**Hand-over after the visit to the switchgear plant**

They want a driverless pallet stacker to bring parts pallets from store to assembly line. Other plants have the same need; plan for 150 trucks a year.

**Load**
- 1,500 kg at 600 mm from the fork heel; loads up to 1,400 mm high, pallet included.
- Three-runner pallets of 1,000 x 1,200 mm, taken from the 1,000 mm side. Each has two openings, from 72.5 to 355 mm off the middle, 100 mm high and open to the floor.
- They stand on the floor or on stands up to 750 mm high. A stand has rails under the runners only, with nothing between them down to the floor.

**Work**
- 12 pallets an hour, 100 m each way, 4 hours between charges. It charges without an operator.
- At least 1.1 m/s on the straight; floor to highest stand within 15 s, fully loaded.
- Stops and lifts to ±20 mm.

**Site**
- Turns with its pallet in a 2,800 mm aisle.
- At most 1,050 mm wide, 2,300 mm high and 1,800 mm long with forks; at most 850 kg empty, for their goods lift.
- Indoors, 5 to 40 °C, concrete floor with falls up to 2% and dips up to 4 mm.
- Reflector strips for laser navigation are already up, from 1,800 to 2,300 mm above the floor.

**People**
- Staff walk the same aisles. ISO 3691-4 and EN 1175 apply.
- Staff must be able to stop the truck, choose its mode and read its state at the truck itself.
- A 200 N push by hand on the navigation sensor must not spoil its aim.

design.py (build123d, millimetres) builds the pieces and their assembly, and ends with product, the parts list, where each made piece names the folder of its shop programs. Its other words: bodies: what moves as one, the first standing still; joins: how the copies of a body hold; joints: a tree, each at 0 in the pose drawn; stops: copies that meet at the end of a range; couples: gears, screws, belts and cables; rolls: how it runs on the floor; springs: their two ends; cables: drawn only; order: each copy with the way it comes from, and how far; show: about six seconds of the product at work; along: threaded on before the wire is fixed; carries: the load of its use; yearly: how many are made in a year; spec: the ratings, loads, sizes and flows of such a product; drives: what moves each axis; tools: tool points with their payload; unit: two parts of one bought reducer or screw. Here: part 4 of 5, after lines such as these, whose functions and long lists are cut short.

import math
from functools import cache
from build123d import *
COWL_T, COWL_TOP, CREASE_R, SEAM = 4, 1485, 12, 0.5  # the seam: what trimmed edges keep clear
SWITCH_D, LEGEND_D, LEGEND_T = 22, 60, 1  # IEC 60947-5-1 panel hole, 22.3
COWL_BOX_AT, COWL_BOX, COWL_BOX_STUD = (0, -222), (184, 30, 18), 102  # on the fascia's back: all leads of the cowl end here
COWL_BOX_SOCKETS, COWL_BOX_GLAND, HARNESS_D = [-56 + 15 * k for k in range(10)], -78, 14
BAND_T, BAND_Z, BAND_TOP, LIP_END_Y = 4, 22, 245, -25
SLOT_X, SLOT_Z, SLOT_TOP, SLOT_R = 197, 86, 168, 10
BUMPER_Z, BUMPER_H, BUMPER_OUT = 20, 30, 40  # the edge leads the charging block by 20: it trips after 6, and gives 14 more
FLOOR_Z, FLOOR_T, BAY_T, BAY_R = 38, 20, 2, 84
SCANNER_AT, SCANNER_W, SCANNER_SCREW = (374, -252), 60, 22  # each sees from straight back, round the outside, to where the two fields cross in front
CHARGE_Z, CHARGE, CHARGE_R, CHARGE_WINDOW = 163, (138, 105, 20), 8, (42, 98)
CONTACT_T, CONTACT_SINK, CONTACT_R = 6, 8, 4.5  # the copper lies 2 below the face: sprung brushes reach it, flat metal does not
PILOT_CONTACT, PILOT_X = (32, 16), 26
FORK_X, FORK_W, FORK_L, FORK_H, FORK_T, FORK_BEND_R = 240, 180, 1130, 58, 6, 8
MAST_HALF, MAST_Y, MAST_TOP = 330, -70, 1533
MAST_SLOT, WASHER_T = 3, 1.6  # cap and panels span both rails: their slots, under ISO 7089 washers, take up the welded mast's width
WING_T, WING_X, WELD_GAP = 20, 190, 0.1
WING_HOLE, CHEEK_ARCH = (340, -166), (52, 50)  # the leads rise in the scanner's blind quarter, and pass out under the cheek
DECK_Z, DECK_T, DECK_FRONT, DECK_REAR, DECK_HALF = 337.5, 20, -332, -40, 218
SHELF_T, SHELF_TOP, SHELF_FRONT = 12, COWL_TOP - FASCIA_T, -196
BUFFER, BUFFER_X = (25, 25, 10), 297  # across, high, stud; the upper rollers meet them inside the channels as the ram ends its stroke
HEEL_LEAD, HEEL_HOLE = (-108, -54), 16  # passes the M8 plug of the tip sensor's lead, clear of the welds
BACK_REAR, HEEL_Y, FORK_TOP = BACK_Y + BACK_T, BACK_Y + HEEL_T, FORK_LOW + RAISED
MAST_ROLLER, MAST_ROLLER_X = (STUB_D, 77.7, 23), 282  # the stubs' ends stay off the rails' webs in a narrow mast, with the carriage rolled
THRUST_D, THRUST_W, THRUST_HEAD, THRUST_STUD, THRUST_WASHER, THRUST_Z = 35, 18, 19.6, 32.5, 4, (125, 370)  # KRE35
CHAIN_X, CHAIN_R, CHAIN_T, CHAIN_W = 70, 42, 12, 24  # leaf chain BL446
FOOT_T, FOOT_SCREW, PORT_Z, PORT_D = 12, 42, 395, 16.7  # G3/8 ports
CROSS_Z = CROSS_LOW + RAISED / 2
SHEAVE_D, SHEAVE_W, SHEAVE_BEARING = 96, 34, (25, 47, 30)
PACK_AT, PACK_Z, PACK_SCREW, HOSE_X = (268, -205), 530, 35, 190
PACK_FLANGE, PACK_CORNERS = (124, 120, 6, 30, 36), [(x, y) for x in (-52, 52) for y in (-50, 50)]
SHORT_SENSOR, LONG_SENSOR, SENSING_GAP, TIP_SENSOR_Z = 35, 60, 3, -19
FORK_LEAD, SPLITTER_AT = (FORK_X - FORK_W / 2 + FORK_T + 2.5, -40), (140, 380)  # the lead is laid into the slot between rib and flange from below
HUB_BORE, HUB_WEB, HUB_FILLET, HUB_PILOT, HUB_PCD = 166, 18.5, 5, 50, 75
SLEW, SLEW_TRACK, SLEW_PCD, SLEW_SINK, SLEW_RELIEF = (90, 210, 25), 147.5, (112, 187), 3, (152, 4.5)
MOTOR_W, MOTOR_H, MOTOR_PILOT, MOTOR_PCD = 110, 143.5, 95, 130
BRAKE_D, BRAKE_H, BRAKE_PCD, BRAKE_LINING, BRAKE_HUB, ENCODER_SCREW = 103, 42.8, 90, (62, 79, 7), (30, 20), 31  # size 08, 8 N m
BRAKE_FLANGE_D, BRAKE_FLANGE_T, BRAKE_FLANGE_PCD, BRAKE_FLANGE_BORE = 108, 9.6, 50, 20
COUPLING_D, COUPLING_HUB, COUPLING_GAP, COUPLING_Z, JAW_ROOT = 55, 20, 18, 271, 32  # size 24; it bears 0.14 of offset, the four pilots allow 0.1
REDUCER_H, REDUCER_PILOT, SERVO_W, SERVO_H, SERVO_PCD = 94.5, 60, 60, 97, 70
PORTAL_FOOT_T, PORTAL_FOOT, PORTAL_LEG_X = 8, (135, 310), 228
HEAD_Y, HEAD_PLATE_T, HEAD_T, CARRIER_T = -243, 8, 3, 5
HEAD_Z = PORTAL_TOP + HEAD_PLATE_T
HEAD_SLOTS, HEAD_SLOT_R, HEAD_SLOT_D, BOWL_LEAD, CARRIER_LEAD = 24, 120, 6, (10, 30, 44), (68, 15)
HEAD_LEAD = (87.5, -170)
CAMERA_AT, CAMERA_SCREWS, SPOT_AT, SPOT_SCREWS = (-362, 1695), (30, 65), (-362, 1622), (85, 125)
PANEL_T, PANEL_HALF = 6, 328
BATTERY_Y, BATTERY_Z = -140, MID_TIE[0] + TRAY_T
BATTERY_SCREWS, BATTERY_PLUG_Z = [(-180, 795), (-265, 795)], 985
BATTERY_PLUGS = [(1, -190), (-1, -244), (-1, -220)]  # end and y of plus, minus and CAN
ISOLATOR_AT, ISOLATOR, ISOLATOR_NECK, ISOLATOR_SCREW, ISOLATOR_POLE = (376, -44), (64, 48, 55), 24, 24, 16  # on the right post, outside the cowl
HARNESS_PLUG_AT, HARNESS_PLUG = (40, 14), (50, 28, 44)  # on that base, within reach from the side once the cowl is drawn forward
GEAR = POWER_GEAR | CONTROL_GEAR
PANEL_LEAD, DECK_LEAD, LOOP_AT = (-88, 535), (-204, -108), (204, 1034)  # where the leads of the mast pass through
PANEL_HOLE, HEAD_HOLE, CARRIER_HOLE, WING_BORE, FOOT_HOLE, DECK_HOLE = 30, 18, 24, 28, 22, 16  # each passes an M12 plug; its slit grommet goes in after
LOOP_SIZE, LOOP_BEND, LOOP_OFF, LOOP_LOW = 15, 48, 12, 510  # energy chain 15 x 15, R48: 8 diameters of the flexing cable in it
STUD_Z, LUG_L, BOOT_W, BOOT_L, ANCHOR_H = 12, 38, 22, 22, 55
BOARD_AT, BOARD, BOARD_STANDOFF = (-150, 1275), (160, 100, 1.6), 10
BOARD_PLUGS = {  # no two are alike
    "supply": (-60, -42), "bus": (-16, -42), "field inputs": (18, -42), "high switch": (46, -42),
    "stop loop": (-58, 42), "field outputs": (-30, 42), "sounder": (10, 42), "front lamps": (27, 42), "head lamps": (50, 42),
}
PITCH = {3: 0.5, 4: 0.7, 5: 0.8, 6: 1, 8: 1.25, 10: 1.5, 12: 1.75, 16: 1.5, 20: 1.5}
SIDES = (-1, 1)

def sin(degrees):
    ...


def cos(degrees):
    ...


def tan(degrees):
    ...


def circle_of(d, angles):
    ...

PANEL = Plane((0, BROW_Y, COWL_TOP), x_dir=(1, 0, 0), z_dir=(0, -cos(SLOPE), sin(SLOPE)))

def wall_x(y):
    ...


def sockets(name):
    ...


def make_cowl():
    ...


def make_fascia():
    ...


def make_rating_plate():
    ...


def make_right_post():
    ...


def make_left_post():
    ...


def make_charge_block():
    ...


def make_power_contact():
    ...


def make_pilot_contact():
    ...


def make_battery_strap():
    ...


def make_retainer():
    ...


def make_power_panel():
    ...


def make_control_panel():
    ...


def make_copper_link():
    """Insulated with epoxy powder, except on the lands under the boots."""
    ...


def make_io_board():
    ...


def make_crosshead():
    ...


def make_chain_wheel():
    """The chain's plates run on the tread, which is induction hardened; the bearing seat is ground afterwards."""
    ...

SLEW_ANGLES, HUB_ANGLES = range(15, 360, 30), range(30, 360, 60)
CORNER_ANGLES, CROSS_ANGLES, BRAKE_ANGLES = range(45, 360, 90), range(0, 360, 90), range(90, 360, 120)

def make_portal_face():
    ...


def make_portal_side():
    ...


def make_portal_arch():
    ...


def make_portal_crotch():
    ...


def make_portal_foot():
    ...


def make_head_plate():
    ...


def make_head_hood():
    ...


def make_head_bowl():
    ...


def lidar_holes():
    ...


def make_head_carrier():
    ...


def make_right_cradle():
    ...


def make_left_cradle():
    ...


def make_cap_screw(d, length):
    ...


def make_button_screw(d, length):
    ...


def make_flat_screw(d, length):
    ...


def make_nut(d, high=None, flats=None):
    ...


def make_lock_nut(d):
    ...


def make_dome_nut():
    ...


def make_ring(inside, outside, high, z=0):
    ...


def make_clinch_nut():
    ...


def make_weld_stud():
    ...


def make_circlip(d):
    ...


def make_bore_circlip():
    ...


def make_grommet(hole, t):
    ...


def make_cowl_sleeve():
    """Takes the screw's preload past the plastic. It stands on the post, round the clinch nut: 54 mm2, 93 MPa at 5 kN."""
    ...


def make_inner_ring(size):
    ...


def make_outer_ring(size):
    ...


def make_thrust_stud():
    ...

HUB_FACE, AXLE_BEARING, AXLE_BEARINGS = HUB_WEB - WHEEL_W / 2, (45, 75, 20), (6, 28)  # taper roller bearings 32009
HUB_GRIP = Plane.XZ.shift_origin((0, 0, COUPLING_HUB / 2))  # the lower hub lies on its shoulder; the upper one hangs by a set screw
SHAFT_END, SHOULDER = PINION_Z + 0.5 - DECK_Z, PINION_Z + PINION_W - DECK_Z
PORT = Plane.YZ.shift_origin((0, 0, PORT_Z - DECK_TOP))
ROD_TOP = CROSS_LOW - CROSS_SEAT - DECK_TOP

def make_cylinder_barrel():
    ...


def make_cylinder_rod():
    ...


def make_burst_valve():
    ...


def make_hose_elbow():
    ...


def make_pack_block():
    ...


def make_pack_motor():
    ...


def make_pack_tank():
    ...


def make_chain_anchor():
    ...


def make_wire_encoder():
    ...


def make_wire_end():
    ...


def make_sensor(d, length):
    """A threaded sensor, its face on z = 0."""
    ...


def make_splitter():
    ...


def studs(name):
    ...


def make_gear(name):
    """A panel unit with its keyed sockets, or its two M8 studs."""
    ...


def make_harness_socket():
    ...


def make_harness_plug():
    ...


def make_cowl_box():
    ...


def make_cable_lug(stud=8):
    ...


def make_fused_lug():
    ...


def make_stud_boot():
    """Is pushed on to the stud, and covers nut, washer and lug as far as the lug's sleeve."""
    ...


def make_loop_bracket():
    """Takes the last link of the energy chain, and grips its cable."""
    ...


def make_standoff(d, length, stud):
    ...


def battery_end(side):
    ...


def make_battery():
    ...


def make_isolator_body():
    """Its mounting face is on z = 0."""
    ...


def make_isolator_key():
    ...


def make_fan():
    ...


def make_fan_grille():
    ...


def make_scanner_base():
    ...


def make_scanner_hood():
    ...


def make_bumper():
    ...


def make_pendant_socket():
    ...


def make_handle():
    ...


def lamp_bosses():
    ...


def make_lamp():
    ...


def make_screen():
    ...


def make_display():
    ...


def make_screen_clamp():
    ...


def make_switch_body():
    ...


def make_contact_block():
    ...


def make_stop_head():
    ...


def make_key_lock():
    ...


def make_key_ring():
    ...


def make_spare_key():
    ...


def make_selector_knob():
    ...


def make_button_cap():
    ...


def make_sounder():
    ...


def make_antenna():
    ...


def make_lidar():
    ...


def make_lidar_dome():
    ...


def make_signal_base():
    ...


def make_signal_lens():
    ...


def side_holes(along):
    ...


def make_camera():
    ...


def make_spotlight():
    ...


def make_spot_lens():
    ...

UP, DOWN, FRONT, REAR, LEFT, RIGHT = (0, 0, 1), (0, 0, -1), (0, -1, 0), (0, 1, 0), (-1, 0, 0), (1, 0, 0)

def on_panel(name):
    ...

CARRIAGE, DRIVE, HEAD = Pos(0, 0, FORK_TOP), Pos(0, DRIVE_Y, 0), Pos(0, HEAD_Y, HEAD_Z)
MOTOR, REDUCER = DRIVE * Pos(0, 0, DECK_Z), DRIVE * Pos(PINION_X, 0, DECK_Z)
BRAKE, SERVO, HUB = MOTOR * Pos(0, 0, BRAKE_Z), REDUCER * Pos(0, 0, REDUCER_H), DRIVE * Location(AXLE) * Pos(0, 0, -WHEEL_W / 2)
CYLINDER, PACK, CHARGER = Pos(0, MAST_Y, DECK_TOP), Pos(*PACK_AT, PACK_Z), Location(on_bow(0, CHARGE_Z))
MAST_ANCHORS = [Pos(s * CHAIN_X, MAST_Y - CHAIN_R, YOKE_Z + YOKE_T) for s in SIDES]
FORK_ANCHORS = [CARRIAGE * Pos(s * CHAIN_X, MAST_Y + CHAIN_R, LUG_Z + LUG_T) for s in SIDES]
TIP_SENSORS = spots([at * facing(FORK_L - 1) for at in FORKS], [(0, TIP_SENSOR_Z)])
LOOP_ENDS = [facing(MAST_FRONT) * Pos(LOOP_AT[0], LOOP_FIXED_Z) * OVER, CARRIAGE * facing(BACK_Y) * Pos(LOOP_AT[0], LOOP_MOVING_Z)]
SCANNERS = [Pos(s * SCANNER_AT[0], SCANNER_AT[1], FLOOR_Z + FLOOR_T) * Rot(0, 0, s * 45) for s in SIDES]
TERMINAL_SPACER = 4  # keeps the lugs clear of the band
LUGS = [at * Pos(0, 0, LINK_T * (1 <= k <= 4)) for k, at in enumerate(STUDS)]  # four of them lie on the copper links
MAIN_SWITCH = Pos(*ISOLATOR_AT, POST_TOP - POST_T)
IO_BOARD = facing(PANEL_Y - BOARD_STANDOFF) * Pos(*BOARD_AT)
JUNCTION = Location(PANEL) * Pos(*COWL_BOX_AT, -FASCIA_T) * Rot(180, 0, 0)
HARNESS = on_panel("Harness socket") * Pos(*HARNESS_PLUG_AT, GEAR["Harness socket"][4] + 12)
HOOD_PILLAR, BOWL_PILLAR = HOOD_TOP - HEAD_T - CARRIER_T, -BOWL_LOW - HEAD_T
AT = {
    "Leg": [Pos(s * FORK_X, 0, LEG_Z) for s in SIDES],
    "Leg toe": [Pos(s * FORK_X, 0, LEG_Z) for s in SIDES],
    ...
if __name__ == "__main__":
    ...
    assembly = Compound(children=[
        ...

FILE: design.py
        *[at * make_inner_ring(MAST_ROLLER) for at in AT["Mast roller inner ring"]],  # Mast roller inner ring
        *[at * make_outer_ring(MAST_ROLLER) for at in AT["Mast roller outer ring"]],  # Mast roller outer ring
        *[at * make_circlip(40) for at in AT["Mast roller circlip"]],  # Mast roller circlip
        *[at * make_thrust_stud() for at in AT["Thrust roller stud"]],  # Thrust roller stud
        *[at * make_ring(20.1, THRUST_D, THRUST_W) for at in AT["Thrust roller ring"]],  # Thrust roller ring
        *[at * make_ring(20.2, 30, THRUST_WASHER) for at in AT["Thrust roller washer"]],  # Thrust roller washer
        *[at * make_nut(16, 8, 24) for at in AT["Thrust roller nut"]],  # Thrust roller nut
        *[at * make_sensor(12, SHORT_SENSOR) for at in AT["Fork tip sensor"]],  # Fork tip sensor
        *[at * make_nut(12, 6) for at in AT["Fork tip nut"]],  # Fork tip nut
        *[at * make_sensor(12, SHORT_SENSOR) for at in AT["Pallet switch"]],  # Pallet switch
        *[at * make_nut(12, 6) for at in AT["Pallet switch nut"]],  # Pallet switch nut
        *[at * make_splitter() for at in AT["Splitter"]],  # Splitter
        *[at * make_cap_screw(6, 35) for at in AT["Splitter screw"]],  # Splitter screw
        *[at * make_loop_bracket() for at in AT["Moving loop bracket"]],  # Moving loop bracket
        *[at * make_cap_screw(4, 10) for at in AT["Moving loop screw"]],  # Moving loop screw
        *[at * make_cylinder_barrel() for at in AT["Cylinder barrel"]],  # Cylinder barrel
        *[at * make_cylinder_rod() for at in AT["Cylinder rod"]],  # Cylinder rod
        *[at * make_cap_screw(10, 30) for at in AT["Cylinder screw"]],  # Cylinder screw
        *[at * make_burst_valve() for at in AT["Burst valve"]],  # Burst valve
        *[at * make_retainer() for at in AT["Retainer"]],  # Retainer
        *[at * make_cap_screw(6, 16) for at in AT["Retainer screw"]],  # Retainer screw
        *[at * make_crosshead() for at in AT["Crosshead"]],  # Crosshead
        *[at * make_cap_screw(12, 50) for at in AT["Crosshead screw"]],  # Crosshead screw
        *[at * make_chain_wheel() for at in AT["Chain wheel"]],  # Chain wheel
        *[at * make_inner_ring(SHEAVE_BEARING) for at in AT["Chain wheel inner ring"]],  # Chain wheel inner ring
        *[at * make_outer_ring(SHEAVE_BEARING) for at in AT["Chain wheel outer ring"]],  # Chain wheel outer ring
        *[at * make_circlip(25) for at in AT["Chain wheel circlip"]],  # Chain wheel circlip
        *[at * make_bore_circlip() for at in AT["Bore circlip"]],  # Bore circlip
        *[at * make_chain_anchor() for at in AT["Mast anchor"]],  # Mast anchor
        *[at * make_nut(12) for at in AT["Mast anchor nut"]],  # Mast anchor nut
        *[at * make_chain_anchor() for at in AT["Carriage anchor"]],  # Carriage anchor
        *[at * make_nut(12) for at in AT["Carriage anchor nut"]],  # Carriage anchor nut
        *[at * make_pack_block() for at in AT["Valve block"]],  # Valve block
        *[at * make_pack_motor() for at in AT["Pump motor"]],  # Pump motor
        *[at * make_pack_tank() for at in AT["Oil tank"]],  # Oil tank
        *[at * make_cap_screw(6, 75) for at in AT["Tie screw"]],  # Tie screw
        *[at * make_hose_elbow() for at in AT["Hose elbow"]],  # Hose elbow
        *[at * make_cap_screw(10, 35) for at in AT["Power pack screw"]],  # Power pack screw
        *[at * make_wire_encoder() for at in AT["Height encoder"]],  # Height encoder
        *[at * make_cap_screw(6, 16) for at in AT["Height encoder screw"]],  # Height encoder screw
        *[at * make_wire_end() for at in AT["Wire end"]],  # Wire end
        *[at * make_lock_nut(6) for at in AT["Wire end nut"]],  # Wire end nut
        *[at * make_sensor(12, LONG_SENSOR) for at in AT["Low switch"]],  # Low switch
        *[at * make_nut(12, 6) for at in AT["Low switch nut"]],  # Low switch nut
        *[at * make_sensor(12, SHORT_SENSOR) for at in AT["High switch"]],  # High switch
        *[at * make_nut(12, 6) for at in AT["High switch nut"]],  # High switch nut
        *[at * make_power_panel() for at in AT["Power panel"]],  # Power panel
        *[at * make_control_panel() for at in AT["Control panel"]],  # Control panel
        *[at * make_ring(6.4, 12, WASHER_T) for at in AT["Panel washer"]],  # Panel washer
        *[at * make_button_screw(6, 14) for at in AT["Panel screw"]],  # Panel screw
        *[at * make_grommet(PANEL_HOLE, PANEL_T) for at in AT["Panel grommet"]],  # Panel grommet
        *[at * make_grommet(PANEL_HOLE, PANEL_T) for at in AT["Loop grommet"]],  # Loop grommet
        *[at * make_loop_bracket() for at in AT["Fixed loop bracket"]],  # Fixed loop bracket
        *[at * make_cap_screw(4, 8) for at in AT["Fixed loop screw"]],  # Fixed loop screw
        *[at * make_gear("Traction drive") for at in AT["Traction drive"]],  # Traction drive
        *[at * make_gear("Steering drive") for at in AT["Steering drive"]],  # Steering drive
        *[at * make_gear("Field box") for at in AT["Field box"]],  # Field box
        *[at * make_gear("Minus block") for at in AT["Minus block"]],  # Minus block
        *[at * make_gear("Fuse holder") for at in AT["Fuse holder"]],  # Fuse holder
        *[at * make_gear("Main contactor") for at in AT["Main contactor"]],  # Main contactor
        *[at * make_gear("Pump contactor") for at in AT["Pump contactor"]],  # Pump contactor
        *[at * make_gear("Charge contactor") for at in AT["Charge contactor"]],  # Charge contactor
        *[at * make_gear("Converter") for at in AT["Converter"]],  # Converter
        *[at * make_gear("Precharge relay") for at in AT["Precharge relay"]],  # Precharge relay
        *[at * make_gear("Safety controller") for at in AT["Safety controller"]],  # Safety controller
        *[at * make_gear("Vehicle computer") for at in AT["Vehicle computer"]],  # Vehicle computer
        *[at * make_gear("Network switch") for at in AT["Network switch"]],  # Network switch
        *[at * make_gear("Radio") for at in AT["Radio"]],  # Radio
        *[at * make_harness_socket() for at in AT["Harness socket"]],  # Harness socket
        *[at * make_cap_screw(4, 8) for at in AT["Power gear screw"]],  # Power gear screw
        *[at * make_cap_screw(4, 8) for at in AT["Control gear screw"]],  # Control gear screw
        *[at * make_copper_link() for at in AT["Copper link"]],  # Copper link
        *[at * make_cable_lug() for at in AT["Cable lug"]],  # Cable lug
        *[at * make_fused_lug() for at in AT["Converter fuse"]],  # Converter fuse
        *[at * make_fused_lug() for at in AT["Steering fuse"]],  # Steering fuse
        *[at * make_ring(8.4, 16, 0.5) for at in AT["Stud washer"]],  # Stud washer
        *[at * make_nut(8) for at in AT["Stud nut"]],  # Stud nut
        *[at * make_stud_boot() for at in AT["Stud boot"]],  # Stud boot
        *[at * make_standoff(3, BOARD_STANDOFF, 6) for at in AT["Standoff"]],  # Standoff
        *[at * make_io_board() for at in AT["IO board"]],  # IO board
        *[at * make_cap_screw(3, 6) for at in AT["Board screw"]],  # Board screw
        *[at * make_battery() for at in AT["Battery"]],  # Battery
        *[at * make_battery_strap() for at in AT["Battery strap"]],  # Battery strap
        *[at * make_cap_screw(8, 12) for at in AT["Strap screw"]],  # Strap screw
        *[at * make_cap_screw(8, 30) for at in AT["Battery screw"]],  # Battery screw
        *[at * make_fan() for at in AT["Fan"]],  # Fan
        *[at * make_fan_grille() for at in AT["Fan grille"]],  # Fan grille
        *[at * make_cap_screw(4, 35) for at in AT["Fan screw"]],  # Fan screw
        *[at * make_scanner_base() for at in AT["Scanner base"]],  # Scanner base
        *[at * make_scanner_hood() for at in AT["Scanner hood"]],  # Scanner hood
        *[at * make_cap_screw(4, 30) for at in AT["Scanner screw"]],  # Scanner screw
        *[at * make_bumper() for at in AT["Bumper"]],  # Bumper
        *[at * make_charge_block() for at in AT["Charging block"]],  # Charging block
        *[at * make_cap_screw(4, 20) for at in AT["Charging block screw"]],  # Charging block screw
        *[at * make_power_contact() for at in AT["Power contact"]],  # Power contact
        *[at * make_pilot_contact() for at in AT["Pilot contact"]],  # Pilot contact
        *[at * make_flat_screw(6, 40) for at in AT["Terminal screw"]],  # Terminal screw
        *[at * make_flat_screw(6, 25) for at in AT["Contact screw"]],  # Contact screw
        *[at * make_nut(6) for at in AT["Contact nut"]],  # Contact nut
        *[at * make_ring(6.4, 12, TERMINAL_SPACER) for at in AT["Terminal spacer"]],  # Terminal spacer
        *[at * make_cable_lug(6) for at in AT["Charging lug"]],  # Charging lug
        *[at * make_lock_nut(6) for at in AT["Terminal nut"]],  # Terminal nut
        *[at * make_flat_screw(4, 25) for at in AT["Pilot screw"]],  # Pilot screw
        *[at * make_lock_nut(4) for at in AT["Pilot nut"]],  # Pilot nut
        *[at * make_pendant_socket() for at in AT["Pendant socket"]],  # Pendant socket
        *[at * make_button_screw(4, 10) for at in AT["Socket screw"]],  # Socket screw
        *[at * make_left_post() for at in AT["Left post"]],  # Left post
        *[at * make_right_post() for at in AT["Right post"]],  # Right post
        *[at * make_button_screw(6, 8) for at in AT["Post screw"]],  # Post screw
        *[at * make_clinch_nut() for at in AT["Clinch nut"]],  # Clinch nut
        *[at * make_isolator_body() for at in AT["Isolator body"]],  # Isolator body
        *[at * make_isolator_key() for at in AT["Isolator key"]],  # Isolator key
        *[at * make_button_screw(5, 12) for at in AT["Isolator screw"]],  # Isolator screw
        *[at * make_cowl() for at in AT["Cowl"]],  # Cowl
        *[at * make_cowl_sleeve() for at in AT["Cowl sleeve"]],  # Cowl sleeve
        *[at * make_button_screw(6, 12) for at in AT["Cowl screw"]],  # Cowl screw
        *[at * make_handle() for at in AT["Handle"]],  # Handle
        *[at * make_lamp() for at in AT["Front lamp"]],  # Front lamp
        *[at * make_button_screw(4, 12) for at in AT["Lamp screw"]],  # Lamp screw
        *[at * make_rating_plate() for at in AT["Rating plate"]],  # Rating plate
        *[at * make_fascia() for at in AT["Fascia"]],  # Fascia
        *[at * make_button_screw(6, 12) for at in AT["Fascia screw"]],  # Fascia screw
        *[at * make_weld_stud() for at in AT["Fascia stud"]],  # Fascia stud
        *[at * make_ring(4.3, 12, 1.6) for at in AT["Fascia washer"]],  # Fascia washer
        *[at * make_lock_nut(4) for at in AT["Fascia nut"]],  # Fascia nut
        *[at * make_cowl_box() for at in AT["Cowl box"]],  # Cowl box
        *[at * make_ring(4.3, 12, 1.6) for at in AT["Cowl box washer"]],  # Cowl box washer
        *[at * make_lock_nut(4) for at in AT["Cowl box nut"]],  # Cowl box nut
        *[at * make_harness_plug() for at in AT["Harness plug"]],  # Harness plug
        *[at * make_screen() for at in AT["Touchscreen"]],  # Touchscreen
        *[at * make_display() for at in AT["Display"]],  # Display
        *[at * make_screen_clamp() for at in AT["Screen clamp"]],  # Screen clamp
        *[at * make_ring(SWITCH_D + 0.3, LEGEND_D, LEGEND_T) for at in AT["Legend disc"]],  # Legend disc
        *[at * make_switch_body() for at in AT["Stop button body"]],  # Stop button body
        *[at * make_stop_head() for at in AT["Stop button head"]],  # Stop button head
        *[at * make_switch_body() for at in AT["Key switch body"]],  # Key switch body
        *[at * make_key_lock() for at in AT["Key"]],  # Key
        *[at * make_key_ring() for at in AT["Key ring"]],  # Key ring
        *[at * make_spare_key() for at in AT["Spare key"]],  # Spare key
        *[at * make_switch_body() for at in AT["Selector body"]],  # Selector body
        *[at * make_selector_knob() for at in AT["Selector knob"]],  # Selector knob
        *[at * make_switch_body() for at in AT["Reset button body"]],  # Reset button body
        *[at * make_button_cap() for at in AT["Reset button cap"]],  # Reset button cap
        *[at * make_nut(SWITCH_D, 3, 27) for at in AT["Switch nut"]],  # Switch nut
        *[at * make_contact_block() for at in AT["Stop button contacts"]],  # Stop button contacts
        *[at * make_contact_block() for at in AT["Key switch contacts"]],  # Key switch contacts
        *[at * make_contact_block() for at in AT["Selector contacts"]],  # Selector contacts
        *[at * make_contact_block() for at in AT["Reset button contacts"]],  # Reset button contacts
        *[at * make_sounder() for at in AT["Sounder"]],  # Sounder
        *[at * make_nut(12, 6) for at in AT["Sounder nut"]],  # Sounder nut
        *[at * make_antenna() for at in AT["Antenna"]],  # Antenna
        *[at * make_portal_face() for at in AT["Portal face"]],  # Portal face
        *[at * make_portal_side() for at in AT["Portal side"]],  # Portal side
        *[at * make_portal_arch() for at in AT["Portal arch"]],  # Portal arch
        *[at * make_portal_crotch() for at in AT["Portal crotch"]],  # Portal crotch
        *[at * make_portal_foot() for at in AT["Portal foot"]],  # Portal foot
        *[at * make_head_plate() for at in AT["Head plate"]],  # Head plate
        *[at * make_cap_screw(8, 20) for at in AT["Portal screw"]],  # Portal screw
        *[at * make_cap_screw(8, 30) for at in AT["Portal bolt"]],  # Portal bolt
        *[at * make_dome_nut() for at in AT["Dome nut"]],  # Dome nut
        *[at * make_grommet(FOOT_HOLE, SHELF_T + PORTAL_FOOT_T) for at in AT["Portal grommet"]],  # Portal grommet
        *[at * make_head_carrier() for at in AT["Head carrier"]],  # Head carrier
        *[at * make_cap_screw(6, 12) for at in AT["Head screw"]],  # Head screw
        *[at * make_grommet(HEAD_HOLE, HEAD_PLATE_T + CARRIER_T) for at in AT["Head grommet"]],  # Head grommet
        *[at * make_grommet(CARRIER_HOLE, CARRIER_T) for at in AT["Carrier grommet"]],  # Carrier grommet
        *[at * make_lidar() for at in AT["Lidar"]],  # Lidar
        *[at * make_lidar_dome() for at in AT["Lidar dome"]],  # Lidar dome
        *[at * make_cap_screw(5, 12) for at in AT["Lidar screw"]],  # Lidar screw
        *[at * make_standoff(5, HOOD_PILLAR, CARRIER_T) for at in AT["Hood pillar"]],  # Hood pillar
        *[at * make_head_hood() for at in AT["Head hood"]],  # Head hood
        *[at * make_button_screw(5, 12) for at in AT["Hood screw"]],  # Hood screw
        *[at * make_signal_base() for at in AT["Signal lamp base"]],  # Signal lamp base
        *[at * make_signal_lens() for at in AT["Signal lamp lens"]],  # Signal lamp lens
        *[at * make_cap_screw(5, 10) for at in AT["Signal lamp screw"]],  # Signal lamp screw
        *[at * make_standoff(5, BOWL_PILLAR, CARRIER_T) for at in AT["Bowl pillar"]],  # Bowl pillar
        *[at * make_head_bowl() for at in AT["Head bowl"]],  # Head bowl
        *[at * make_left_cradle() for at in AT["Left cradle"]],  # Left cradle
        *[at * make_right_cradle() for at in AT["Right cradle"]],  # Right cradle
        *[at * make_cap_screw(5, 16) for at in AT["Cradle screw"]],  # Cradle screw
        *[at * make_camera() for at in AT["Obstacle camera"]],  # Obstacle camera
        *[at * make_spotlight() for at in AT["Spotlight"]],  # Spotlight
        *[at * make_spot_lens() for at in AT["Spotlight lens"]],  # Spotlight lens
        *[at * make_button_screw(5, 10) for at in AT["Pivot screw"]],  # Pivot screw
    ])

# ---- Pieces
S355, S235, DC01, ALUMINIUM = "structural steel S355", "mild steel S235", "steel DC01", "aluminium 5052-H32"
BLACK, WHITE, PALE = "#1d1e20 paint", "#f1f0ec paint", "#d5d6d8 paint"
G_PITCH = 1.337
CASTOR = "sprung stabilising castor, top plate 104 x 86, 100 x 40 polyurethane, swing arm on two die springs 20 x 51 of 128 N/mm, 400 kg on its stop"
SLEWING = "bolted crossed roller bearing 90 x 210 x 25, static 76.8 kN"
GEARBOX = "helical-bevel wheel gearbox 28:1, 350 N m, 700 N m in an emergency stop, oil filled, with its taper roller bearings and seal"
TRACTION = "servo motor 48 V 1570 W, 3000 rpm, 5 N m, 110 flange"
SPRING_BRAKE = "spring-applied brake 8 N m, 24 V 25 W, bore 14, 103 x 42.8, with two release screws"
COUPLING = "jaw coupling size 24, 55 x 58, 60 N m, keyed bores 19, polyurethane spider"
PLANETARY = "planetary reducer 35:1, size 80, 110 N m, 176 N m peak, splined shaft ISO 14 6 x 16 x 20, for a 60 flange motor"
STEERING = "servo motor 48 V 400 W, 3000 rpm, 1.27 N m, absolute encoder, 60 flange"
MAST_BEARING = "mast roller bearing 40 x 77.7 x 23, static 56 kN"
TRACK_ROLLER = "stud track roller KRE35 with eccentric collar 20 x 14, throw 1, M16 x 1.5"
RAM = "single-acting hydraulic cylinder 50/35 x 450, foot flange, 200 bar, sintered breather on the rod side"
END_SWITCH_RANGE = ", quasi-flush, range 6 mm"
SHEAVE_ROLLERS = "sealed double-row roller bearing NNF 5005, 25 x 47 x 30, static 65 kN"
POWER_PACK = "hydraulic power unit 48 V 2.2 kW, 5 l/min, relief valve at 200 bar, check valve, proportional lowering valve, 1.7 l tank"
SCANNER = "laser scanner 270 degrees, 24 V 3 W, Ethernet"
TOUCHSCREEN = "touchscreen 9.7 inch, 24 V 8 W, Ethernet"
STOP_BUTTON = "emergency stop mushroom button for a 22 mm hole, 24 V, two NC contacts"
KEY_SWITCH = "key switch for a 22 mm hole, 24 V, off and on, with two keys on a ring"
SELECTOR = "mode selector switch for a 22 mm hole, 24 V, two positions"
PUSH_BUTTON = "reset push button for a 22 mm hole, 24 V, one NO contact"
BATTERY_SWITCH = "battery isolator switch 48 V 250 A, breaks under load, shrouded terminals, red key that comes out when off"
HARNESS_CONNECTOR = "keyed modular connector with locking lever, 24 contacts 24 V 5 A, Ethernet and coax, on a base with 9 keyed sockets"
NAVIGATOR = "navigation lidar 360 degrees, 24 V 10 W, Ethernet"
SIGNAL_LAMP = "LED signal lamp 24 V 3 W, green, with foot"
BLUE_SPOT = "blue LED warning spotlight 24 V 10 W"


def made(folder, material, finish):
    return {"folder": folder, "material": material, "finish": finish}


def welded(folder):
    return made(folder, S355, BLACK)


def tapped(d, z0, z1, at=((0, 0),), on=Plane.XY, pitch=None, male=False):
    ends = [[list(on.from_local_coords((x, y, z))) for z in (z0, z1)] for x, y in at]
    return [{"male": male, "d": d, "pitch": pitch or PITCH[d], "from": start, "to": end} for start, end in ends]


def threaded(*where, **how):
    return tapped(*where, **how, male=True)


def side_taps(along):
    return [thread for x, z in side_holes(along) for thread in tapped(5, x, x - math.copysign(8, x), [(0, -z)], Plane.YZ)]


def unit(name, grams, finish="steel", material="steel", threads=()):
    return {"bought": name, "grams": grams, "finish": finish, "material": material, **({"threads": threads} if threads else {})}


def circlip(size, grams):
    return unit(f"shaft circlip DIN 471 {size}", grams, "blackened steel", "spring steel") | {"flexible": True}


def grommet(hole, t, grams):
    return unit(f"slit rubber grommet for a {hole} mm hole in {t} mm plate", grams, "black rubber", "rubber EPDM")


def sensor(kind, d, length, grams, rating=""):
    return unit(f"{kind} sensor M{d} x 1 x {length}, 24 V, PNP{rating}", grams, "nickel", "brass", threaded(d, 0, length, pitch=1))


def switchgear(name, rating, grams):
    return unit(rating, grams, "black plastic", "PA6-GF30", threaded(8, GEAR[name][4], GEAR[name][4] + 20, studs(name)))


def standoff(d, length, stud, grams):
    return unit(f"brass standoff M{d} x {length} with a {stud} mm stud", grams, "brass", "brass", threaded(d, 0, -stud) + tapped(d, length, length - 2.5 * d))


def switch_body(name):
    return unit(name, 14, "black plastic", "PA6", threaded(SWITCH_D, -0.5, -13, pitch=1.5))


THIN_NUT = {"bought": "ISO4035 M12x1"}
THICK_WASHER = unit("thick washer DIN 7349 4.3 x 12 x 1.6, steel", 1.2, "zinc steel")
ANCHOR = unit("anchor bolt M12 for leaf chain BL446, with pin", 150, "blackened steel", threads=threaded(12, 20, -45))
BRASS = {"finish": "brass", "material": "brass"}
CABLE_LUG = unit("insulated tubular cable lug 25 mm2, M8", 16, "tin", "copper")
LOOP_BRACKET = unit("end bracket with strain relief for an energy chain 15 x 15, R48", 8, "black plastic", "PA6-GF30")

PIECES = {
    "Leg": welded("leg"),
    "Leg toe": welded("leg_toe"),
    "Packer": welded("packer"),
    "Mast rail": made("mast_rail", "structural steel S460", BLACK),  # its tracks bear 730 MPa under the rollers
    "Bulkhead": welded("bulkhead"),
    "Deck": welded("deck"),
    "Cheek": welded("cheek"),
    "Wing": welded("wing"),
    "Bay floor": welded("bay_floor"),
    "Bay wall": made("bay_wall", S235, BLACK),
    "Gear guard": made("gear_guard", S235, BLACK),
    "Cowl guide": welded("cowl_guide"),
    "Band": made("band", S235, "#8f9194 paint"),
    "Middle tie": welded("middle_tie"),
    "Top tie": welded("top_tie"),
    "Battery tray": welded("battery_tray"),
    "Top shelf": welded("top_shelf"),
    "Yoke": welded("yoke"),
    "Wing grommet": grommet(WING_BORE, WING_T, 5),
    "Deck grommet": grommet(DECK_HOLE, DECK_T, 3),
    "Mast cap": made("mast_cap", S235, BLACK),
    "Lift buffer": unit("rubber buffer 25 x 25 with a steel stud M6 x 10", 22, "black rubber", "rubber NR", threaded(6, 0, -BUFFER[2])),
    "Mast cap washer": {"bought": "ISO7089 M8"},
    "Mast cap screw": {"bought": "ISO4762 M8x25"},
    "Load roller": unit("polyurethane pallet truck roller 80 x 85, steel core, bores 47, 900 kg", 1250, "#8a5a38 plastic", "polyurethane on steel"),
    "Roller bearing inner ring": {"bought": "BEARING 6204"},
    "Roller bearing outer ring": {"bought": "BEARING 6204"},
    "Roller spacer": made("roller_spacer", S235, "zinc steel"),
    "Roller shim": unit("shim ring 20 x 28 x 2, steel, DIN 988", 5),
    "Roller pin": made("roller_pin", "alloy steel 42CrMo4", "blackened steel"),
    "Roller pin circlip": circlip("20 x 1.2, groove 19 x 1.3", 1.3),
    "Castor shim": made("castor_shim", DC01, "zinc steel"),
    "Castor plate": unit(CASTOR, 800, "zinc steel"),
    "Castor fork": unit(CASTOR, 2100, "zinc steel"),
    "Castor arm": unit(CASTOR, 320, "zinc steel"),
    "Castor spring": unit(CASTOR, 60, "yellow paint", "spring steel"),
    "Castor wheel": unit(CASTOR, 1100, "#a8442a plastic", "polyurethane on iron"),
    "Castor screw": {"bought": "ISO4762 M8x25"},
    "Drive plate": made("drive_plate", S355, "zinc steel"),
    "Drive plate screw": {"bought": "ISO4762 M12x30"},
    "Drive plate dowel": {"bought": "ISO2338 10x30"},
    "Slewing bearing outer ring": unit(SLEWING, 3041),
    "Slewing bearing inner ring": unit(SLEWING, 1859, threads=tapped(8, 0, SLEW[2], circle_of(SLEW_PCD[0], SLEW_ANGLES))),
    "Slewing bearing screw": {"bought": "ISO4762 M8x25"},
    "Ring gear": made("ring_gear", "steel C45", "blackened steel"),
    "Ring gear screw": {"bought": "ISO4762 M8x30"},
    "Gearbox housing": unit(GEARBOX, 13500, "dark grey paint", "cast iron"),
    "Gearbox input": unit(GEARBOX, 200),
    "Gearbox countershaft": unit(GEARBOX, 1450),
    "Gearbox output": unit(GEARBOX, 4500, threads=tapped(10, HUB_FACE, HUB_FACE + 16, circle_of(HUB_PCD, HUB_ANGLES))),
    "Axle bearing cone": unit(GEARBOX, 120),
    "Axle bearing cup": unit(GEARBOX, 220),
    "Axle seal": unit(GEARBOX, 30, "black rubber", "rubber NBR"),
    "Gearbox screw": {"bought": "ISO4762 M10x35"},
    "Wheel hub": made("wheel_hub", S355, "blackened steel"),
    "Drive tyre": unit("press-on polyurethane tyre 230 x 85 x 190, steel band, 1120 kg", 2900, "#a8442a plastic", "polyurethane on steel"),
    "Wheel screw": {"bought": "ISO4762 M10x35"},

    "Traction motor": unit(TRACTION, 4900, BLACK, "aluminium", tapped(5, MOTOR_H, MOTOR_H - 12, circle_of(BRAKE_FLANGE_PCD, CROSS_ANGLES))),
    "Traction rotor": unit(TRACTION, 2200),
    "Traction key": unit("parallel key 6 x 6 x 25 to DIN 6885, round ends", 7),
    "Motor hub": unit(COUPLING, 130, "aluminium", "aluminium", tapped(5, 9.5, COUPLING_D / 2, on=HUB_GRIP)),
    "Hub set screw": {"bought": "ISO4026 M5x16"},
    "Coupling spider": unit(COUPLING, 20, "red plastic", "TPU"),
    "Gearbox hub": unit(COUPLING, 130, "aluminium", "aluminium"),
    "Gearbox key": unit("parallel key 6 x 6 x 18 to DIN 6885, round ends", 5),
    "Traction motor screw": {"bought": "ISO4762 M8x20"},
    "Brake flange": made("brake_flange", "steel C45", "steel"),
    "Brake flange screw": {"bought": "ISO10642 M5x20"},
    "Brake body": unit(SPRING_BRAKE, 1360, "zinc steel", threads=tapped(4, BRAKE_H, BRAKE_H - 10, [(s * ENCODER_SCREW, 0) for s in SIDES])),
    "Brake disc": unit(SPRING_BRAKE, 144, "blackened steel"),
    "Brake key": unit("parallel key 5 x 5 x 16 to DIN 6885, round ends", 3),
    "Brake screw": {"bought": "ISO4762 M5x50"},
    "Traction encoder": unit("magnetic safety encoder 5 V, 2500 lines, two separate outputs, 50 mm", 110, "black plastic", "PA6"),
    "Encoder screw": {"bought": "ISO4762 M4x10"},
    "Reducer case": unit(PLANETARY, 1750, threads=tapped(5, REDUCER_H, REDUCER_H - 12, circle_of(SERVO_PCD, CORNER_ANGLES))),
    "Reducer output": unit(PLANETARY, 950, threads=tapped(6, SHAFT_END, SHAFT_END + 17)),
    "Reducer input": unit(PLANETARY, 200),
    "Reducer screw": {"bought": "ISO4762 M6x20"},
    "Pinion": made("pinion", "alloy steel 42CrMo4", "blackened steel"),
    "Pinion washer": unit("large washer DIN 440 6.6 x 22 x 2, steel", 5, "zinc steel"),
    "Pinion screw": {"bought": "ISO4762 M6x16"},
    "Steering motor": unit(STEERING, 950, BLACK, "aluminium"),
    "Steering rotor": unit(STEERING, 350),
    "Steering key": unit("parallel key 5 x 5 x 16 to DIN 6885, round ends", 3),
    "Steering motor screw": {"bought": "ISO4762 M5x16"},
    "Zero switch": sensor("inductive", 8, LONG_SENSOR, 18),
    "Zero switch nut": {"bought": "ISO4035 M8x1"},
    "Carriage plate": welded("carriage_plate"),
    "Heel block": welded("heel_block"),
    "Carriage side": welded("carriage_side"),
    "Roller stub": made("roller_stub", S355, "steel"),
    "Fork": welded("fork"),
    "Fork nose": welded("fork_nose"),
    "Fork rib": welded("fork_rib"),
    "Chain lug": welded("chain_lug"),
    "Wire lug": welded("wire_lug"),
    "Mast roller inner ring": unit(MAST_BEARING, 150),
    "Mast roller outer ring": unit(MAST_BEARING, 450),
    "Mast roller circlip": circlip("40 x 1.75, groove 37.5 x 1.85", 6),
    "Thrust roller stud": unit(TRACK_ROLLER, 100, threads=threaded(16, 17 - THRUST_STUD, -THRUST_STUD)),
    "Thrust roller ring": unit(TRACK_ROLLER, 75),
    "Thrust roller washer": unit("steel spacer ring 20.2 x 30 x 4", 12, "zinc steel"),
    "Thrust roller nut": {"bought": "ISO4035 M16x1.5"},
    "Fork tip sensor": sensor("self-testing photoelectric", 12, SHORT_SENSOR, 20),
    "Fork tip nut": THIN_NUT,
    "Pallet switch": sensor("photoelectric", 12, SHORT_SENSOR, 20),
    "Pallet switch nut": THIN_NUT,
    "Splitter": unit("sensor splitter box 24 V, 3 x M8 sockets", 90, "black plastic", "PA6"),
    "Splitter screw": {"bought": "ISO4762 M6x35"},
    "Moving loop bracket": LOOP_BRACKET,
    "Moving loop screw": {"bought": "ISO4762 M4x10"},
    "Cylinder barrel": unit(RAM, 6500, BLACK, threads=tapped(PORT_D, 32, 19, on=PORT, pitch=G_PITCH)),
    "Cylinder rod": unit(RAM, 4600, "chrome", threads=tapped(12, ROD_TOP, ROD_TOP - 24)),
    "Cylinder screw": {"bought": "ISO4762 M10x30"},
    "Burst valve": unit("hose burst valve G3/8 with 45 degree swivel hose fitting, 350 bar", 150, "zinc steel", threads=threaded(PORT_D, 0, -11, pitch=G_PITCH)),
    "Retainer": made("retainer", S235, "zinc steel"),
    "Retainer screw": {"bought": "ISO4762 M6x16"},
    "Crosshead": made("crosshead", "alloy steel 42CrMo4", "blackened steel"),
    "Crosshead screw": {"bought": "ISO4762 M12x50"},
    "Chain wheel": made("chain_wheel", "steel C45", "blackened steel"),
    "Chain wheel inner ring": unit(SHEAVE_ROLLERS, 80),
    "Chain wheel outer ring": unit(SHEAVE_ROLLERS, 150),
    "Chain wheel circlip": circlip("25 x 1.2, groove 23.9 x 1.3", 1.9),
    "Bore circlip": unit("bore circlip DIN 472 47 x 1.75, groove 49.5 x 1.85", 6, "blackened steel", "spring steel") | {"flexible": True},
    "Mast anchor": ANCHOR,
    "Mast anchor nut": {"bought": "ISO4032 M12"},
    "Carriage anchor": ANCHOR,
    "Carriage anchor nut": {"bought": "ISO4032 M12"},
    "Valve block": unit(POWER_PACK, 2900, "aluminium", "aluminium", tapped(10, 62, 44, [(s * PACK_SCREW, 0) for s in SIDES], Plane.YZ) + tapped(PORT_D, -62, -49, [(-15, 0)], Plane.YZ, G_PITCH)),
    "Pump motor": unit(POWER_PACK, 8200, BLACK),
    "Oil tank": unit(POWER_PACK, 3400, BLACK, threads=tapped(6, -30, -46, PACK_CORNERS)),
    "Tie screw": {"bought": "ISO4762 M6x75"},
    "Hose elbow": unit("swivel elbow G3/8 with hose fitting, 350 bar", 140, "zinc steel", threads=threaded(PORT_D, 0, -11, pitch=G_PITCH)),
    "Power pack screw": {"bought": "ISO4762 M10x35"},
    "Height encoder": unit("draw-wire encoder 24 V, 1500 mm, absolute, two channels, CANopen Safety", 520, "aluminium", "aluminium"),
    "Height encoder screw": {"bought": "ISO4762 M6x16"},
    "Wire end": unit("swaged wire terminal M6 with collar", 9, threads=threaded(6, 0, 14)),
    "Wire end nut": {"bought": "ISO7040 M6"},
    "Low switch": sensor("inductive", 12, LONG_SENSOR, 32, END_SWITCH_RANGE),
    "Low switch nut": THIN_NUT,
    "High switch": sensor("inductive", 12, SHORT_SENSOR, 20, END_SWITCH_RANGE),
    "High switch nut": THIN_NUT,
    "Power panel": made("power_panel", ALUMINIUM, "aluminium"),
    "Control panel": made("control_panel", S235, BLACK),
    "Panel washer": {"bought": "ISO7089 M6"},
    "Panel screw": {"bought": "ISO7380 M6x14"},  # the low head clears the oil tank
    "Panel grommet": grommet(PANEL_HOLE, PANEL_T, 3),
    "Loop grommet": grommet(PANEL_HOLE, PANEL_T, 3),
    "Fixed loop bracket": LOOP_BRACKET,
    "Fixed loop screw": {"bought": "ISO4762 M4x8"},
    "Traction drive": unit("servo drive 48 V, 50 A, 120 A peak, safe stop 1 and safe torque off, safe brake output, CAN", 1500, "aluminium", "aluminium"),
    "Steering drive": unit("servo drive 48 V, 15 A, 40 A peak, safe torque off, safe position output, CAN", 550, "aluminium", "aluminium"),
    "Field box": unit("distribution box 24 V, 21 keyed sockets", 420, "grey plastic", "PA6"),
    "Minus block": unit("shrouded distribution block 250 A, 6 ways", 380, "blue plastic", "PA6"),
    "Fuse holder": switchgear("Fuse holder", "covered fuse holder with 150 A 80 V fuse, M8 studs", 300),
    "Main contactor": switchgear("Main contactor", "contactor 48 V 200 A with mirror contact, coil 24 V 8 W, M8 studs", 480),
    "Pump contactor": switchgear("Pump contactor", "contactor 48 V 200 A, coil 24 V 8 W, M8 studs", 480),
    "Charge contactor": switchgear("Charge contactor", "contactor 48 V 200 A with auxiliary contact, coil 24 V 8 W, M8 studs", 480),
    "Converter": unit("DC converter 48 V to 24 V, 300 W, key input, fused outputs", 850, "aluminium", "aluminium"),
    "Precharge relay": unit("precharge relay 48 V with 22 ohm 50 W resistor and diode, coil 24 V 1 W", 160, "aluminium", "aluminium"),
    "Safety controller": unit("two-channel safety controller with speed, direction and ramp monitor, delayed outputs, 24 V 8 W", 700, "yellow plastic", "PC"),
    "Vehicle computer": unit("fanless vehicle computer 24 V 30 W, CAN, RS-485, Ethernet", 1500, "aluminium", "aluminium"),
    "Network switch": unit("Ethernet switch 24 V 4 W, 5 ports", 400, "grey paint"),
    "Radio": unit("wireless client 2.4 and 5 GHz, 24 V 4 W over Ethernet", 230, "grey paint", "aluminium"),
    "Harness socket": unit(HARNESS_CONNECTOR, 320, "grey plastic", "PA6"),
    "Power gear screw": {"bought": "ISO4762 M4x8"},
    "Control gear screw": {"bought": "ISO4762 M4x8"},
    "Copper link": made("copper_link", "copper", "#c0281e paint"),
    "Cable lug": CABLE_LUG,
    "Converter fuse": unit("ring terminal M8 with covered fuse 15 A 58 V", 24, "black plastic", "PA6"),
    "Steering fuse": unit("ring terminal M8 with covered fuse 40 A 58 V", 24, "black plastic", "PA6"),
    "Stud washer": {"bought": "DIN137 M8"},
    "Stud nut": {"bought": "ISO4032 M8"},
    "Stud boot": unit("push-on insulating boot for an M8 stud with a 25 mm2 lug", 5, "red rubber", "rubber EPDM"),
    "Standoff": standoff(3, BOARD_STANDOFF, 6, 2),
    "IO board": made("io_board", "FR4", "green"),
    "Board screw": {"bought": "ISO4762 M3x6"},
    "Battery": unit("lithium iron phosphate battery 48 V 80 Ah in a steel case with two handles and two lifting eyes, with 200 A fuse, protection board, thermistors and CAN", 48000, "#33506e paint", threads=tapped(8, MAST_HALF, MAST_HALF - 15, [(y, z - BATTERY_Z) for y, z in BATTERY_SCREWS], Plane.YZ)),
    "Battery strap": made("battery_strap", S235, "zinc steel"),
    "Strap screw": {"bought": "ISO4762 M8x12"},
    "Battery screw": {"bought": "ISO4762 M8x30"},
    "Fan": unit("cooling fan 24 V 3 W, 80 square, 25 deep, 60 m3/h", 85, "black plastic", "PBT-GF30"),
    "Fan grille": unit("wire finger grille, 80 square, holes 71.5 apart", 16, "nickel"),
    "Fan screw": {"bought": "ISO4762 M4x35"},
    "Scanner base": unit(SCANNER, 230, "#1f6fc4 paint", "aluminium", tapped(4, 0, 13, [(s * SCANNER_SCREW, 0) for s in SIDES])),
    "Scanner hood": unit(SCANNER, 40, "black plastic", "PC"),
    "Scanner screw": {"bought": "ISO4762 M4x30"},
    "Bumper": unit("safety contact edge 30 x 40, 24 V, trips after 6 mm, 14 mm overtravel, bent to the body", 1300, "black rubber", "rubber EPDM"),
    "Charging block": made("charging_block", "phenolic laminate", "#2f9a4e plastic"),
    "Charging block screw": {"bought": "ISO4762 M4x20", "finish": "zinc steel"},
    "Power contact": made("power_contact", "copper", "copper"),
    "Pilot contact": made("pilot_contact", "copper", "copper"),
    "Terminal screw": {"bought": "ISO10642 M6x40"} | BRASS,
    "Contact screw": {"bought": "ISO10642 M6x25"} | BRASS,
    "Contact nut": {"bought": "ISO4032 M6"} | BRASS,
    "Terminal spacer": unit("brass spacer 6.4 x 12 x 4", 3, "brass", "brass"),
    "Charging lug": unit("insulated tubular cable lug 25 mm2, M6", 16, "tin", "copper"),
    "Terminal nut": {"bought": "ISO7040 M6"},
    "Pilot screw": {"bought": "ISO10642 M4x25"} | BRASS,
    "Pilot nut": {"bought": "ISO10511 M4"},
    "Pendant socket": unit("flanged socket for the hand pendant, 24 V, keyed", 40, "black plastic", "PA6"),
    "Socket screw": {"bought": "ISO7380 M4x10"},
    "Left post": made("left_post", DC01, WHITE),
    "Right post": made("right_post", DC01, WHITE),
    "Post screw": {"bought": "ISO7380 M6x8"},
    "Clinch nut": {"bought": "CLINCH M6"},
    "Isolator body": unit(BATTERY_SWITCH, 320, "black plastic", "PA6-GF30", tapped(5, 0, -12, [(s * ISOLATOR_SCREW, 0) for s in SIDES])),
    "Isolator key": unit(BATTERY_SWITCH, 12, "red plastic", "PA6-GF30"),
    "Isolator screw": {"bought": "ISO7380 M5x12", "finish": "zinc steel"},
    "Cowl": made("cowl", "ABS", "#f1f0ec plastic"),
    "Cowl sleeve": unit("flanged steel spacer sleeve 6.2 x 12, 4 long under a flange of 18", 4, WHITE),
    "Cowl screw": {"bought": "ISO7380 M6x12", "finish": "zinc steel"},
    "Handle": unit("snap-in recessed handle 128 x 62", 45, "black plastic", "PA6"),
    "Front lamp": unit("LED status lamp 24 V 4 W, oblong lens 186 x 40", 140, "#dcebff plastic", "PC", [thread for plane in lamp_bosses() for thread in tapped(4, -COWL_T, -15, on=plane)]),
    "Lamp screw": {"bought": "ISO7380 M4x12"},
    "Rating plate": made("rating_plate", ALUMINIUM, "aluminium"),
    "Fascia": made("fascia", ALUMINIUM, "#c9c7be paint"),
    "Fascia screw": {"bought": "ISO7380 M6x12", "finish": "zinc steel"},
    "Fascia stud": unit("weld stud ISO 13918 PT M4 x 12, AlMg3", 0.5, "aluminium", ALUMINIUM, threaded(4, -1.5, -12)),
    "Fascia washer": THICK_WASHER,
    "Fascia nut": {"bought": "ISO10511 M4"},
    "Cowl box": unit("distribution box 24 V, 10 keyed sockets with one for Ethernet and one coax, gland for its hybrid cable", 170, "grey plastic", "PA6"),
    "Cowl box washer": THICK_WASHER,
    "Cowl box nut": {"bought": "ISO10511 M4"},
    "Harness plug": unit(HARNESS_CONNECTOR, 130, "aluminium", "aluminium"),
    "Touchscreen": unit(TOUCHSCREEN, 1050, "#9a9ca0 plastic", "PC-ABS"),
    "Display": unit(TOUCHSCREEN, 90, "#16305c plastic", "glass"),
    "Screen clamp": unit(TOUCHSCREEN, 8, "zinc steel"),
    "Legend disc": unit("yellow legend disc 60 mm for a 22 mm switch", 3, "yellow plastic", "ABS"),
    "Stop button body": switch_body(STOP_BUTTON),
    "Stop button head": unit(STOP_BUTTON, 14, "red plastic", "PA6"),
    "Key switch body": switch_body(KEY_SWITCH),
    "Key": unit(KEY_SWITCH, 22, "nickel", "brass"),
    "Key ring": unit(KEY_SWITCH, 1, "nickel"),
    "Spare key": unit(KEY_SWITCH, 9, "nickel", "brass"),
    "Selector body": switch_body(SELECTOR),
    "Selector knob": unit(SELECTOR, 6, "black plastic", "PA6"),
    "Reset button body": switch_body(PUSH_BUTTON),
    "Reset button cap": unit(PUSH_BUTTON, 4, "yellow plastic", "PA6"),
    "Switch nut": unit("thin panel nut M22x1.5, hexagon 27, 3 thick, brass", 6, "nickel", "brass", tapped(SWITCH_D, 0, 3, pitch=1.5)),
    "Stop button contacts": unit(STOP_BUTTON, 28, "grey plastic", "PA6"),
    "Key switch contacts": unit(KEY_SWITCH, 20, "grey plastic", "PA6"),
    "Selector contacts": unit(SELECTOR, 20, "grey plastic", "PA6"),
    "Reset button contacts": unit(PUSH_BUTTON, 20, "grey plastic", "PA6"),
    "Sounder": unit("panel sounder 24 V 0.5 W, M12 x 1", 9, "black plastic", "ABS", threaded(12, 0, -22, pitch=1)),
    "Sounder nut": THIN_NUT,
    "Antenna": unit("self-adhesive dome antenna 2.4 and 5 GHz", 110, "#e4e4e2 plastic", "ABS"),
    "Portal face": made("portal_face", S235, PALE),
    "Portal side": made("portal_side", S235, PALE),
    "Portal arch": made("portal_arch", S235, PALE),
    "Portal crotch": made("portal_crotch", S235, PALE),
    "Portal foot": made("portal_foot", S235, PALE),
    "Head plate": made("head_plate", S235, PALE),
    "Portal screw": {"bought": "ISO4762 M8x20", "finish": "zinc steel"},
    "Portal bolt": {"bought": "ISO4762 M8x30"},
    "Dome nut": {"bought": "DIN1587 M8"},
    "Portal grommet": grommet(FOOT_HOLE, SHELF_T + PORTAL_FOOT_T, 4),
    "Head carrier": made("head_carrier", S235, BLACK),
    "Head screw": {"bought": "ISO4762 M6x12"},
    "Head grommet": grommet(HEAD_HOLE, HEAD_PLATE_T + CARRIER_T, 2),
    "Carrier grommet": grommet(CARRIER_HOLE, CARRIER_T, 2),
    "Lidar": unit(NAVIGATOR, 700, "dark grey paint", "aluminium", tapped(5, 0, 10, lidar_holes())),
    "Lidar dome": unit(NAVIGATOR, 150, "#c0281e plastic", "PC"),
    "Lidar screw": {"bought": "ISO4762 M5x12"},
    "Hood pillar": standoff(5, HOOD_PILLAR, CARRIER_T, 38),
    "Head hood": made("head_hood", "ABS", "black plastic"),
    "Hood screw": {"bought": "ISO7380 M5x12"},
    "Signal lamp base": unit(SIGNAL_LAMP, 130, "grey plastic", "PC"),
    "Signal lamp lens": unit(SIGNAL_LAMP, 45, "#35e07a plastic", "PC"),
    "Signal lamp screw": {"bought": "ISO4762 M5x10"},
    "Bowl pillar": standoff(5, BOWL_PILLAR, CARRIER_T, 40),
    "Head bowl": made("head_bowl", "ABS", "black plastic"),
    "Left cradle": made("left_cradle", S235, BLACK),
    "Right cradle": made("right_cradle", S235, BLACK),
    "Cradle screw": {"bought": "ISO4762 M5x16", "finish": "zinc steel"},
    "Obstacle camera": unit("3D obstacle camera 24 V 6 W, Ethernet", 380, BLACK, "aluminium", side_taps(CAMERA_SCREWS)),
    "Spotlight": unit(BLUE_SPOT, 620, BLACK, "aluminium", side_taps(SPOT_SCREWS)),
    "Spotlight lens": unit(BLUE_SPOT, 25, "#2a3cf0 plastic", "PC"),
    "Pivot screw": {"bought": "ISO7380 M5x10"},
}


# ---- Cables
def lead(d, *corners, finish="black rubber", bodies=("frame",), bend=None):
    """A cable through corner points, bent at 3.3 diameters or as given; the last body named takes the remaining corners."""
    points = [Vector(p) for p in corners]
    ways = [(b - a).normalized() for a, b in zip(points, points[1:])]
    through = []
    for k, (p, a, b) in enumerate(zip(points, ways[:1] + ways, ways + ways[-1:])):
        reach = (bend or 3.3 * d) * tan(a.get_angle(b) / 2)
        for q, way in [(p - a * reach, a), (p + b * reach, b)][: 1 + (reach > 0.5)]:
            through.append([bodies[min(k, len(bodies) - 1)], [round(v, 1) for v in q], [round(v, 3) for v in way]])
    return {"d": d, "finish": finish, "through": through}


def point(place, x=0, y=0, z=0):
    return (place * Pos(x, y, z)).position


def plug(name, k, y=None):
    """Socket k of a panel unit, and the corner in front of it."""
    tip = point(on_panel(name), *sockets(name)[k], GEAR[name][4] + 8)
    return [tip, Vector(tip.X, y or LOOM_Y, tip.Z)]


def board_plug(name, y=None):
    tip = point(IO_BOARD, *BOARD_PLUGS[name], BOARD[2])
    return [tip, Vector(tip.X, y or LOOM_Y, tip.Z)]


def lug(k, z):
    tip = point(LUGS[k], 0, -LUG_L, 5.5)
    return [tip, Vector(tip.X, tip.Y, z)]


def above(end, rise):
    return [*end, end[-1] + Vector(0, 0, rise)]


def behind(place, z, reach=18, x=0, y=0):
    return [point(place, x, y, z), point(place, x, y, z - reach)]


def link(d, start, end, *via, **how):
    return lead(d, *start, *via, *end[::-1], **how)


def patch(d, start, end):
    """A short lead between two sockets, in a loop above them."""
    top = max(start[1].Z, end[1].Z) + 8 * d
    return link(d, start, end, *[(p.X, p.Y, top) for p in (start[1], end[1])])


def trunk(lane, k, end):
    """From the field box through the notch in the battery tray."""
    start, x = plug("Field box", k), -322 + 9 * lane
    return link(7, start, end, (x, LOOM_Y, start[1].Z), (x, LOOM_Y, end[1].Z))


def side_lead(d, k, y, *start):
    """Up the channel between cheek and cowl, and in through the cheek."""
    foot = Vector(start[-1])
    return link(d, start, above(plug("Field box", k, y), 45), (foot.X, foot.Y, 630), *[(foot.X, y, 630)] * (abs(foot.Y - y) > 1))


def bay_way(side, dx, dy, z, channel):
    """From the height z up through the wing, inboard of the scanner, and out under the cheek to a place in the channel."""
    x, y, out = side * (WING_HOLE[0] + dx), WING_HOLE[1] + dy, SLOT_TOP + WING_T + CHEEK_ARCH[1] / 2
    return [(x, y, z), (x, y, out), (side * channel[0], channel[1], out)]


def scanner_plug(side, z):
    return [point(SCANNERS[side > 0], 0, out, z) for out in (SCANNER_W / 2, 46)]


def scanner_lead(side, k, y):
    start = scanner_plug(side, 22)
    return side_lead(5, k, y, *start, *bay_way(side, 0, -6, start[0].Z, (378, -160)))


def bumper_lead():
    """Round the end of the lip, and along the bay's floor below the scan plane."""
    x, z, floor = -wall_x(LIP_END_Y) - BUMPER_OUT / 2, BUMPER_Z + BUMPER_H / 2, FLOOR_Z + FLOOR_T + 2
    way = [(x, LIP_END_Y, z), (x, -10, z), (x + 20, -10, floor), (-390, -10, floor), (-358, -60, floor), (-358, -135, floor)]
    return side_lead(4, 2, -225, *way, *bay_way(-1, 5, 4, floor, (376, -150)))


def coil_plug(name, x=0):
    return point(on_panel(name), x, -24, GEAR[name][4] + 8)


def coil_lead(name, k):
    tip = coil_plug(name)
    return link(3, [tip, (tip.X, -214, tip.Z)], plug("Field box", k, -214))


def mast_lead(k, dx, *start):
    x, z = PANEL_LEAD
    return link(4, start, plug("Field box", k, -190), (x + dx, start[-1][1], z), (x + dx, -190, z))


def pilot_lead(side):
    tip, coil = point(CHARGER, side * PILOT_X, 0, CHARGE[2] - CONTACT_SINK + CONTACT_T - 25), coil_plug("Charge contactor", side * 4)
    return link(3, [tip, (tip.X, -342, tip.Z), (side * 8, -348, 215)], [coil, (coil.X, -348, coil.Z)], (side * 8, -348, 500))


def scanner_link(side, k):
    """Ethernet, beside the scanner's own lead and on up to the switch."""
    start, (x, y) = scanner_plug(side, 10), (383, -149)
    way = [*bay_way(side, -5, 4, start[0].Z, (x, y)), (side * x, y, 1150), (side * x, LOOM_Y, 1200)]
    return link(5, start, above(plug("Network switch", k), 115), *way)


def motor_phase(k):
    z = 128 - 11 * k
    return link(8, plug("Traction drive", 2 + k, -271), [point(MOTOR, x, -66, z) for x in (-25, -70, -165 + 15 * k)], finish="orange rubber")


def on_fascia(x, y, deep):
    return PANEL.from_local_coords((x, y, -deep))


def box_plug(k):
    return [point(JUNCTION, COWL_BOX_SOCKETS[k], 0, COWL_BOX[2] + out) for out in (8, 26)]


def switch_lead(place, k, *via):
    """From the lower end of the contact block, down the fascia's back to the cowl box."""
    return link(4, [point(place, 0, y, -35) for y in (-19, -35)], box_plug(k), *[on_fascia(x, y, 38) for x, y in via])


def lamp_lead(place, k):
    start = behind(place, -22, 15)
    return link(4, start, box_plug(k), start[1] + Vector(0, 0, 110), box_plug(k)[1] - Vector(0, 0, 35))


def harness():
    """Hangs in a loop 950 long: the cowl is drawn off and set down before the plug has to come out."""
    start, end = ([point(at, x, 0, z + out) for out in (14, 62)] for at, x, z in ((HARNESS, 0, HARNESS_PLUG[2]), (JUNCTION, COWL_BOX_GLAND, COWL_BOX[2])))
    y, low = start[1].Y, 1085
    return link(HARNESS_D, start, end, (start[1].X, y, low), (-230, y, low), (-230, y, 1170))


def harness_lead(d, k, end):
    """From the harness socket to a unit on the control panel."""
    return link(d, above(plug("Harness socket", k), -30), end)


def head_lead(side, dy, start, end):
    """Down a leg of the portal."""
    x, y = HEAD_LEAD[0], HEAD_LEAD[1] + dy
    way = [(x, y, HEAD_Z + 39), (x, y, 1890), (128, y, 1655), (PORTAL_LEG_X, y, 1590), (PORTAL_LEG_X, y, 1330), (PORTAL_LEG_X, LOOM_Y, 1250)]
    return link(5, start, end, *[(side * x, y, z) for x, y, z in way])


def bowl_way(start, y):
    return [*start, (0, y, 1800), (0, y, 1865), (CARRIER_LEAD[0], y + 5, 1880), (CARRIER_LEAD[0], y + 5, HEAD_Z + 39), (96, -205, HEAD_Z + 39)]


def fork_lead(side, x):
    """Down the carriage plate, through the heel block, under the fork's flange and along its rib."""
    (edge, z), hole, low = FORK_LEAD, FORK_X + HEEL_LEAD[0], -FORK_H - 6
    way = [(x, -18, SPLITTER_AT[1] - 30), (x, -18, 292), (side * hole, -18, 292 if side < 0 else 240), (side * hole, -18, HEEL_LEAD[1]), (side * hole, HEEL_Y + 8, HEEL_LEAD[1]),
           (side * (hole + 6), 70, low), (side * edge, 110, low), (side * edge, 170, z), (side * edge, 1000, z), (side * FORK_X, 1080, TIP_SENSOR_Z)]
    return lead(4, *[point(CARRIAGE, *p) for p in way], point(TIP_SENSORS[side > 0], z=SHORT_SENSOR), bodies=["carriage"])


def chain(k):
    """Leaf chain BL446, from the yoke over its wheel to the carriage."""
    fixed, moving = (point(anchors[k], z=ANCHOR_H - 8) for anchors in (MAST_ANCHORS, FORK_ANCHORS))
    wheel = [["ram", [fixed.X, MAST_Y - CHAIN_R * cos(a), CROSS_Z + CHAIN_R * sin(a)], [0, sin(a), cos(a)]] for a in range(0, 181, 45)]
    return {"d": CHAIN_T, "finish": "blackened steel", "through": [["frame", list(fixed), UP], *wheel, ["carriage", list(moving), DOWN]]}


def loop(d, **how):
    """The energy chain hangs between the mast's front wall and the carriage plate, in a lane of its own."""
    fixed, moving = LOOP_TOPS
    way = [fixed, (fixed.X, fixed.Y, LOOP_LOW), (moving.X, moving.Y, LOOP_LOW), moving]
    return lead(d, *way, bodies=["frame", "ram", "ram", "carriage"], bend=LOOP_BEND, **how)


def carriage_lead(d):
    """From the safety controller, inside the energy chain, to the splitter."""
    (x, z), (fixed, moving), (end, top) = LOOP_AT, LOOP_TOPS, SPLITTER_AT
    down = lead(d, *plug("Safety controller", 10), (x, LOOM_Y, 1090), (x, LOOM_Y, z), (x, fixed.Y, z), fixed)
    over = lead(d, moving, *[point(CARRIAGE, a, moving.Y, b) for a, b in ((x, 462), (end, 462), (end, top + 30))], bodies=["carriage"])
    return down | {"through": down["through"] + loop(d)["through"][1:-1] + over["through"]}


def battery_plug(k, reach=36):
    end, y = BATTERY_PLUGS[k]
    return [(battery_end(end) + end * out, y, BATTERY_PLUG_Z) for out in (8, 8 + reach)]


def isolator_pole(side):
    return behind(MAIN_SWITCH, -ISOLATOR[2] - 15, 50, side * ISOLATOR_POLE)


LOOM_Y, RED = -228, "red rubber"
LOOP_TOPS = [point(at, z=LOOP_OFF) for at in LOOP_ENDS]
CHARGE_LEADS = [point(at, 0, -LUG_L, 5.5) for at in AT["Charging lug"]]
PUMP_TERMINALS = [point(PACK, -66, -25, z) for z in (75, 135)]
SERVO_PLUGS = [point(SERVO, 0, -SERVO_W / 2 - 10, z) for z in (62, 84)]
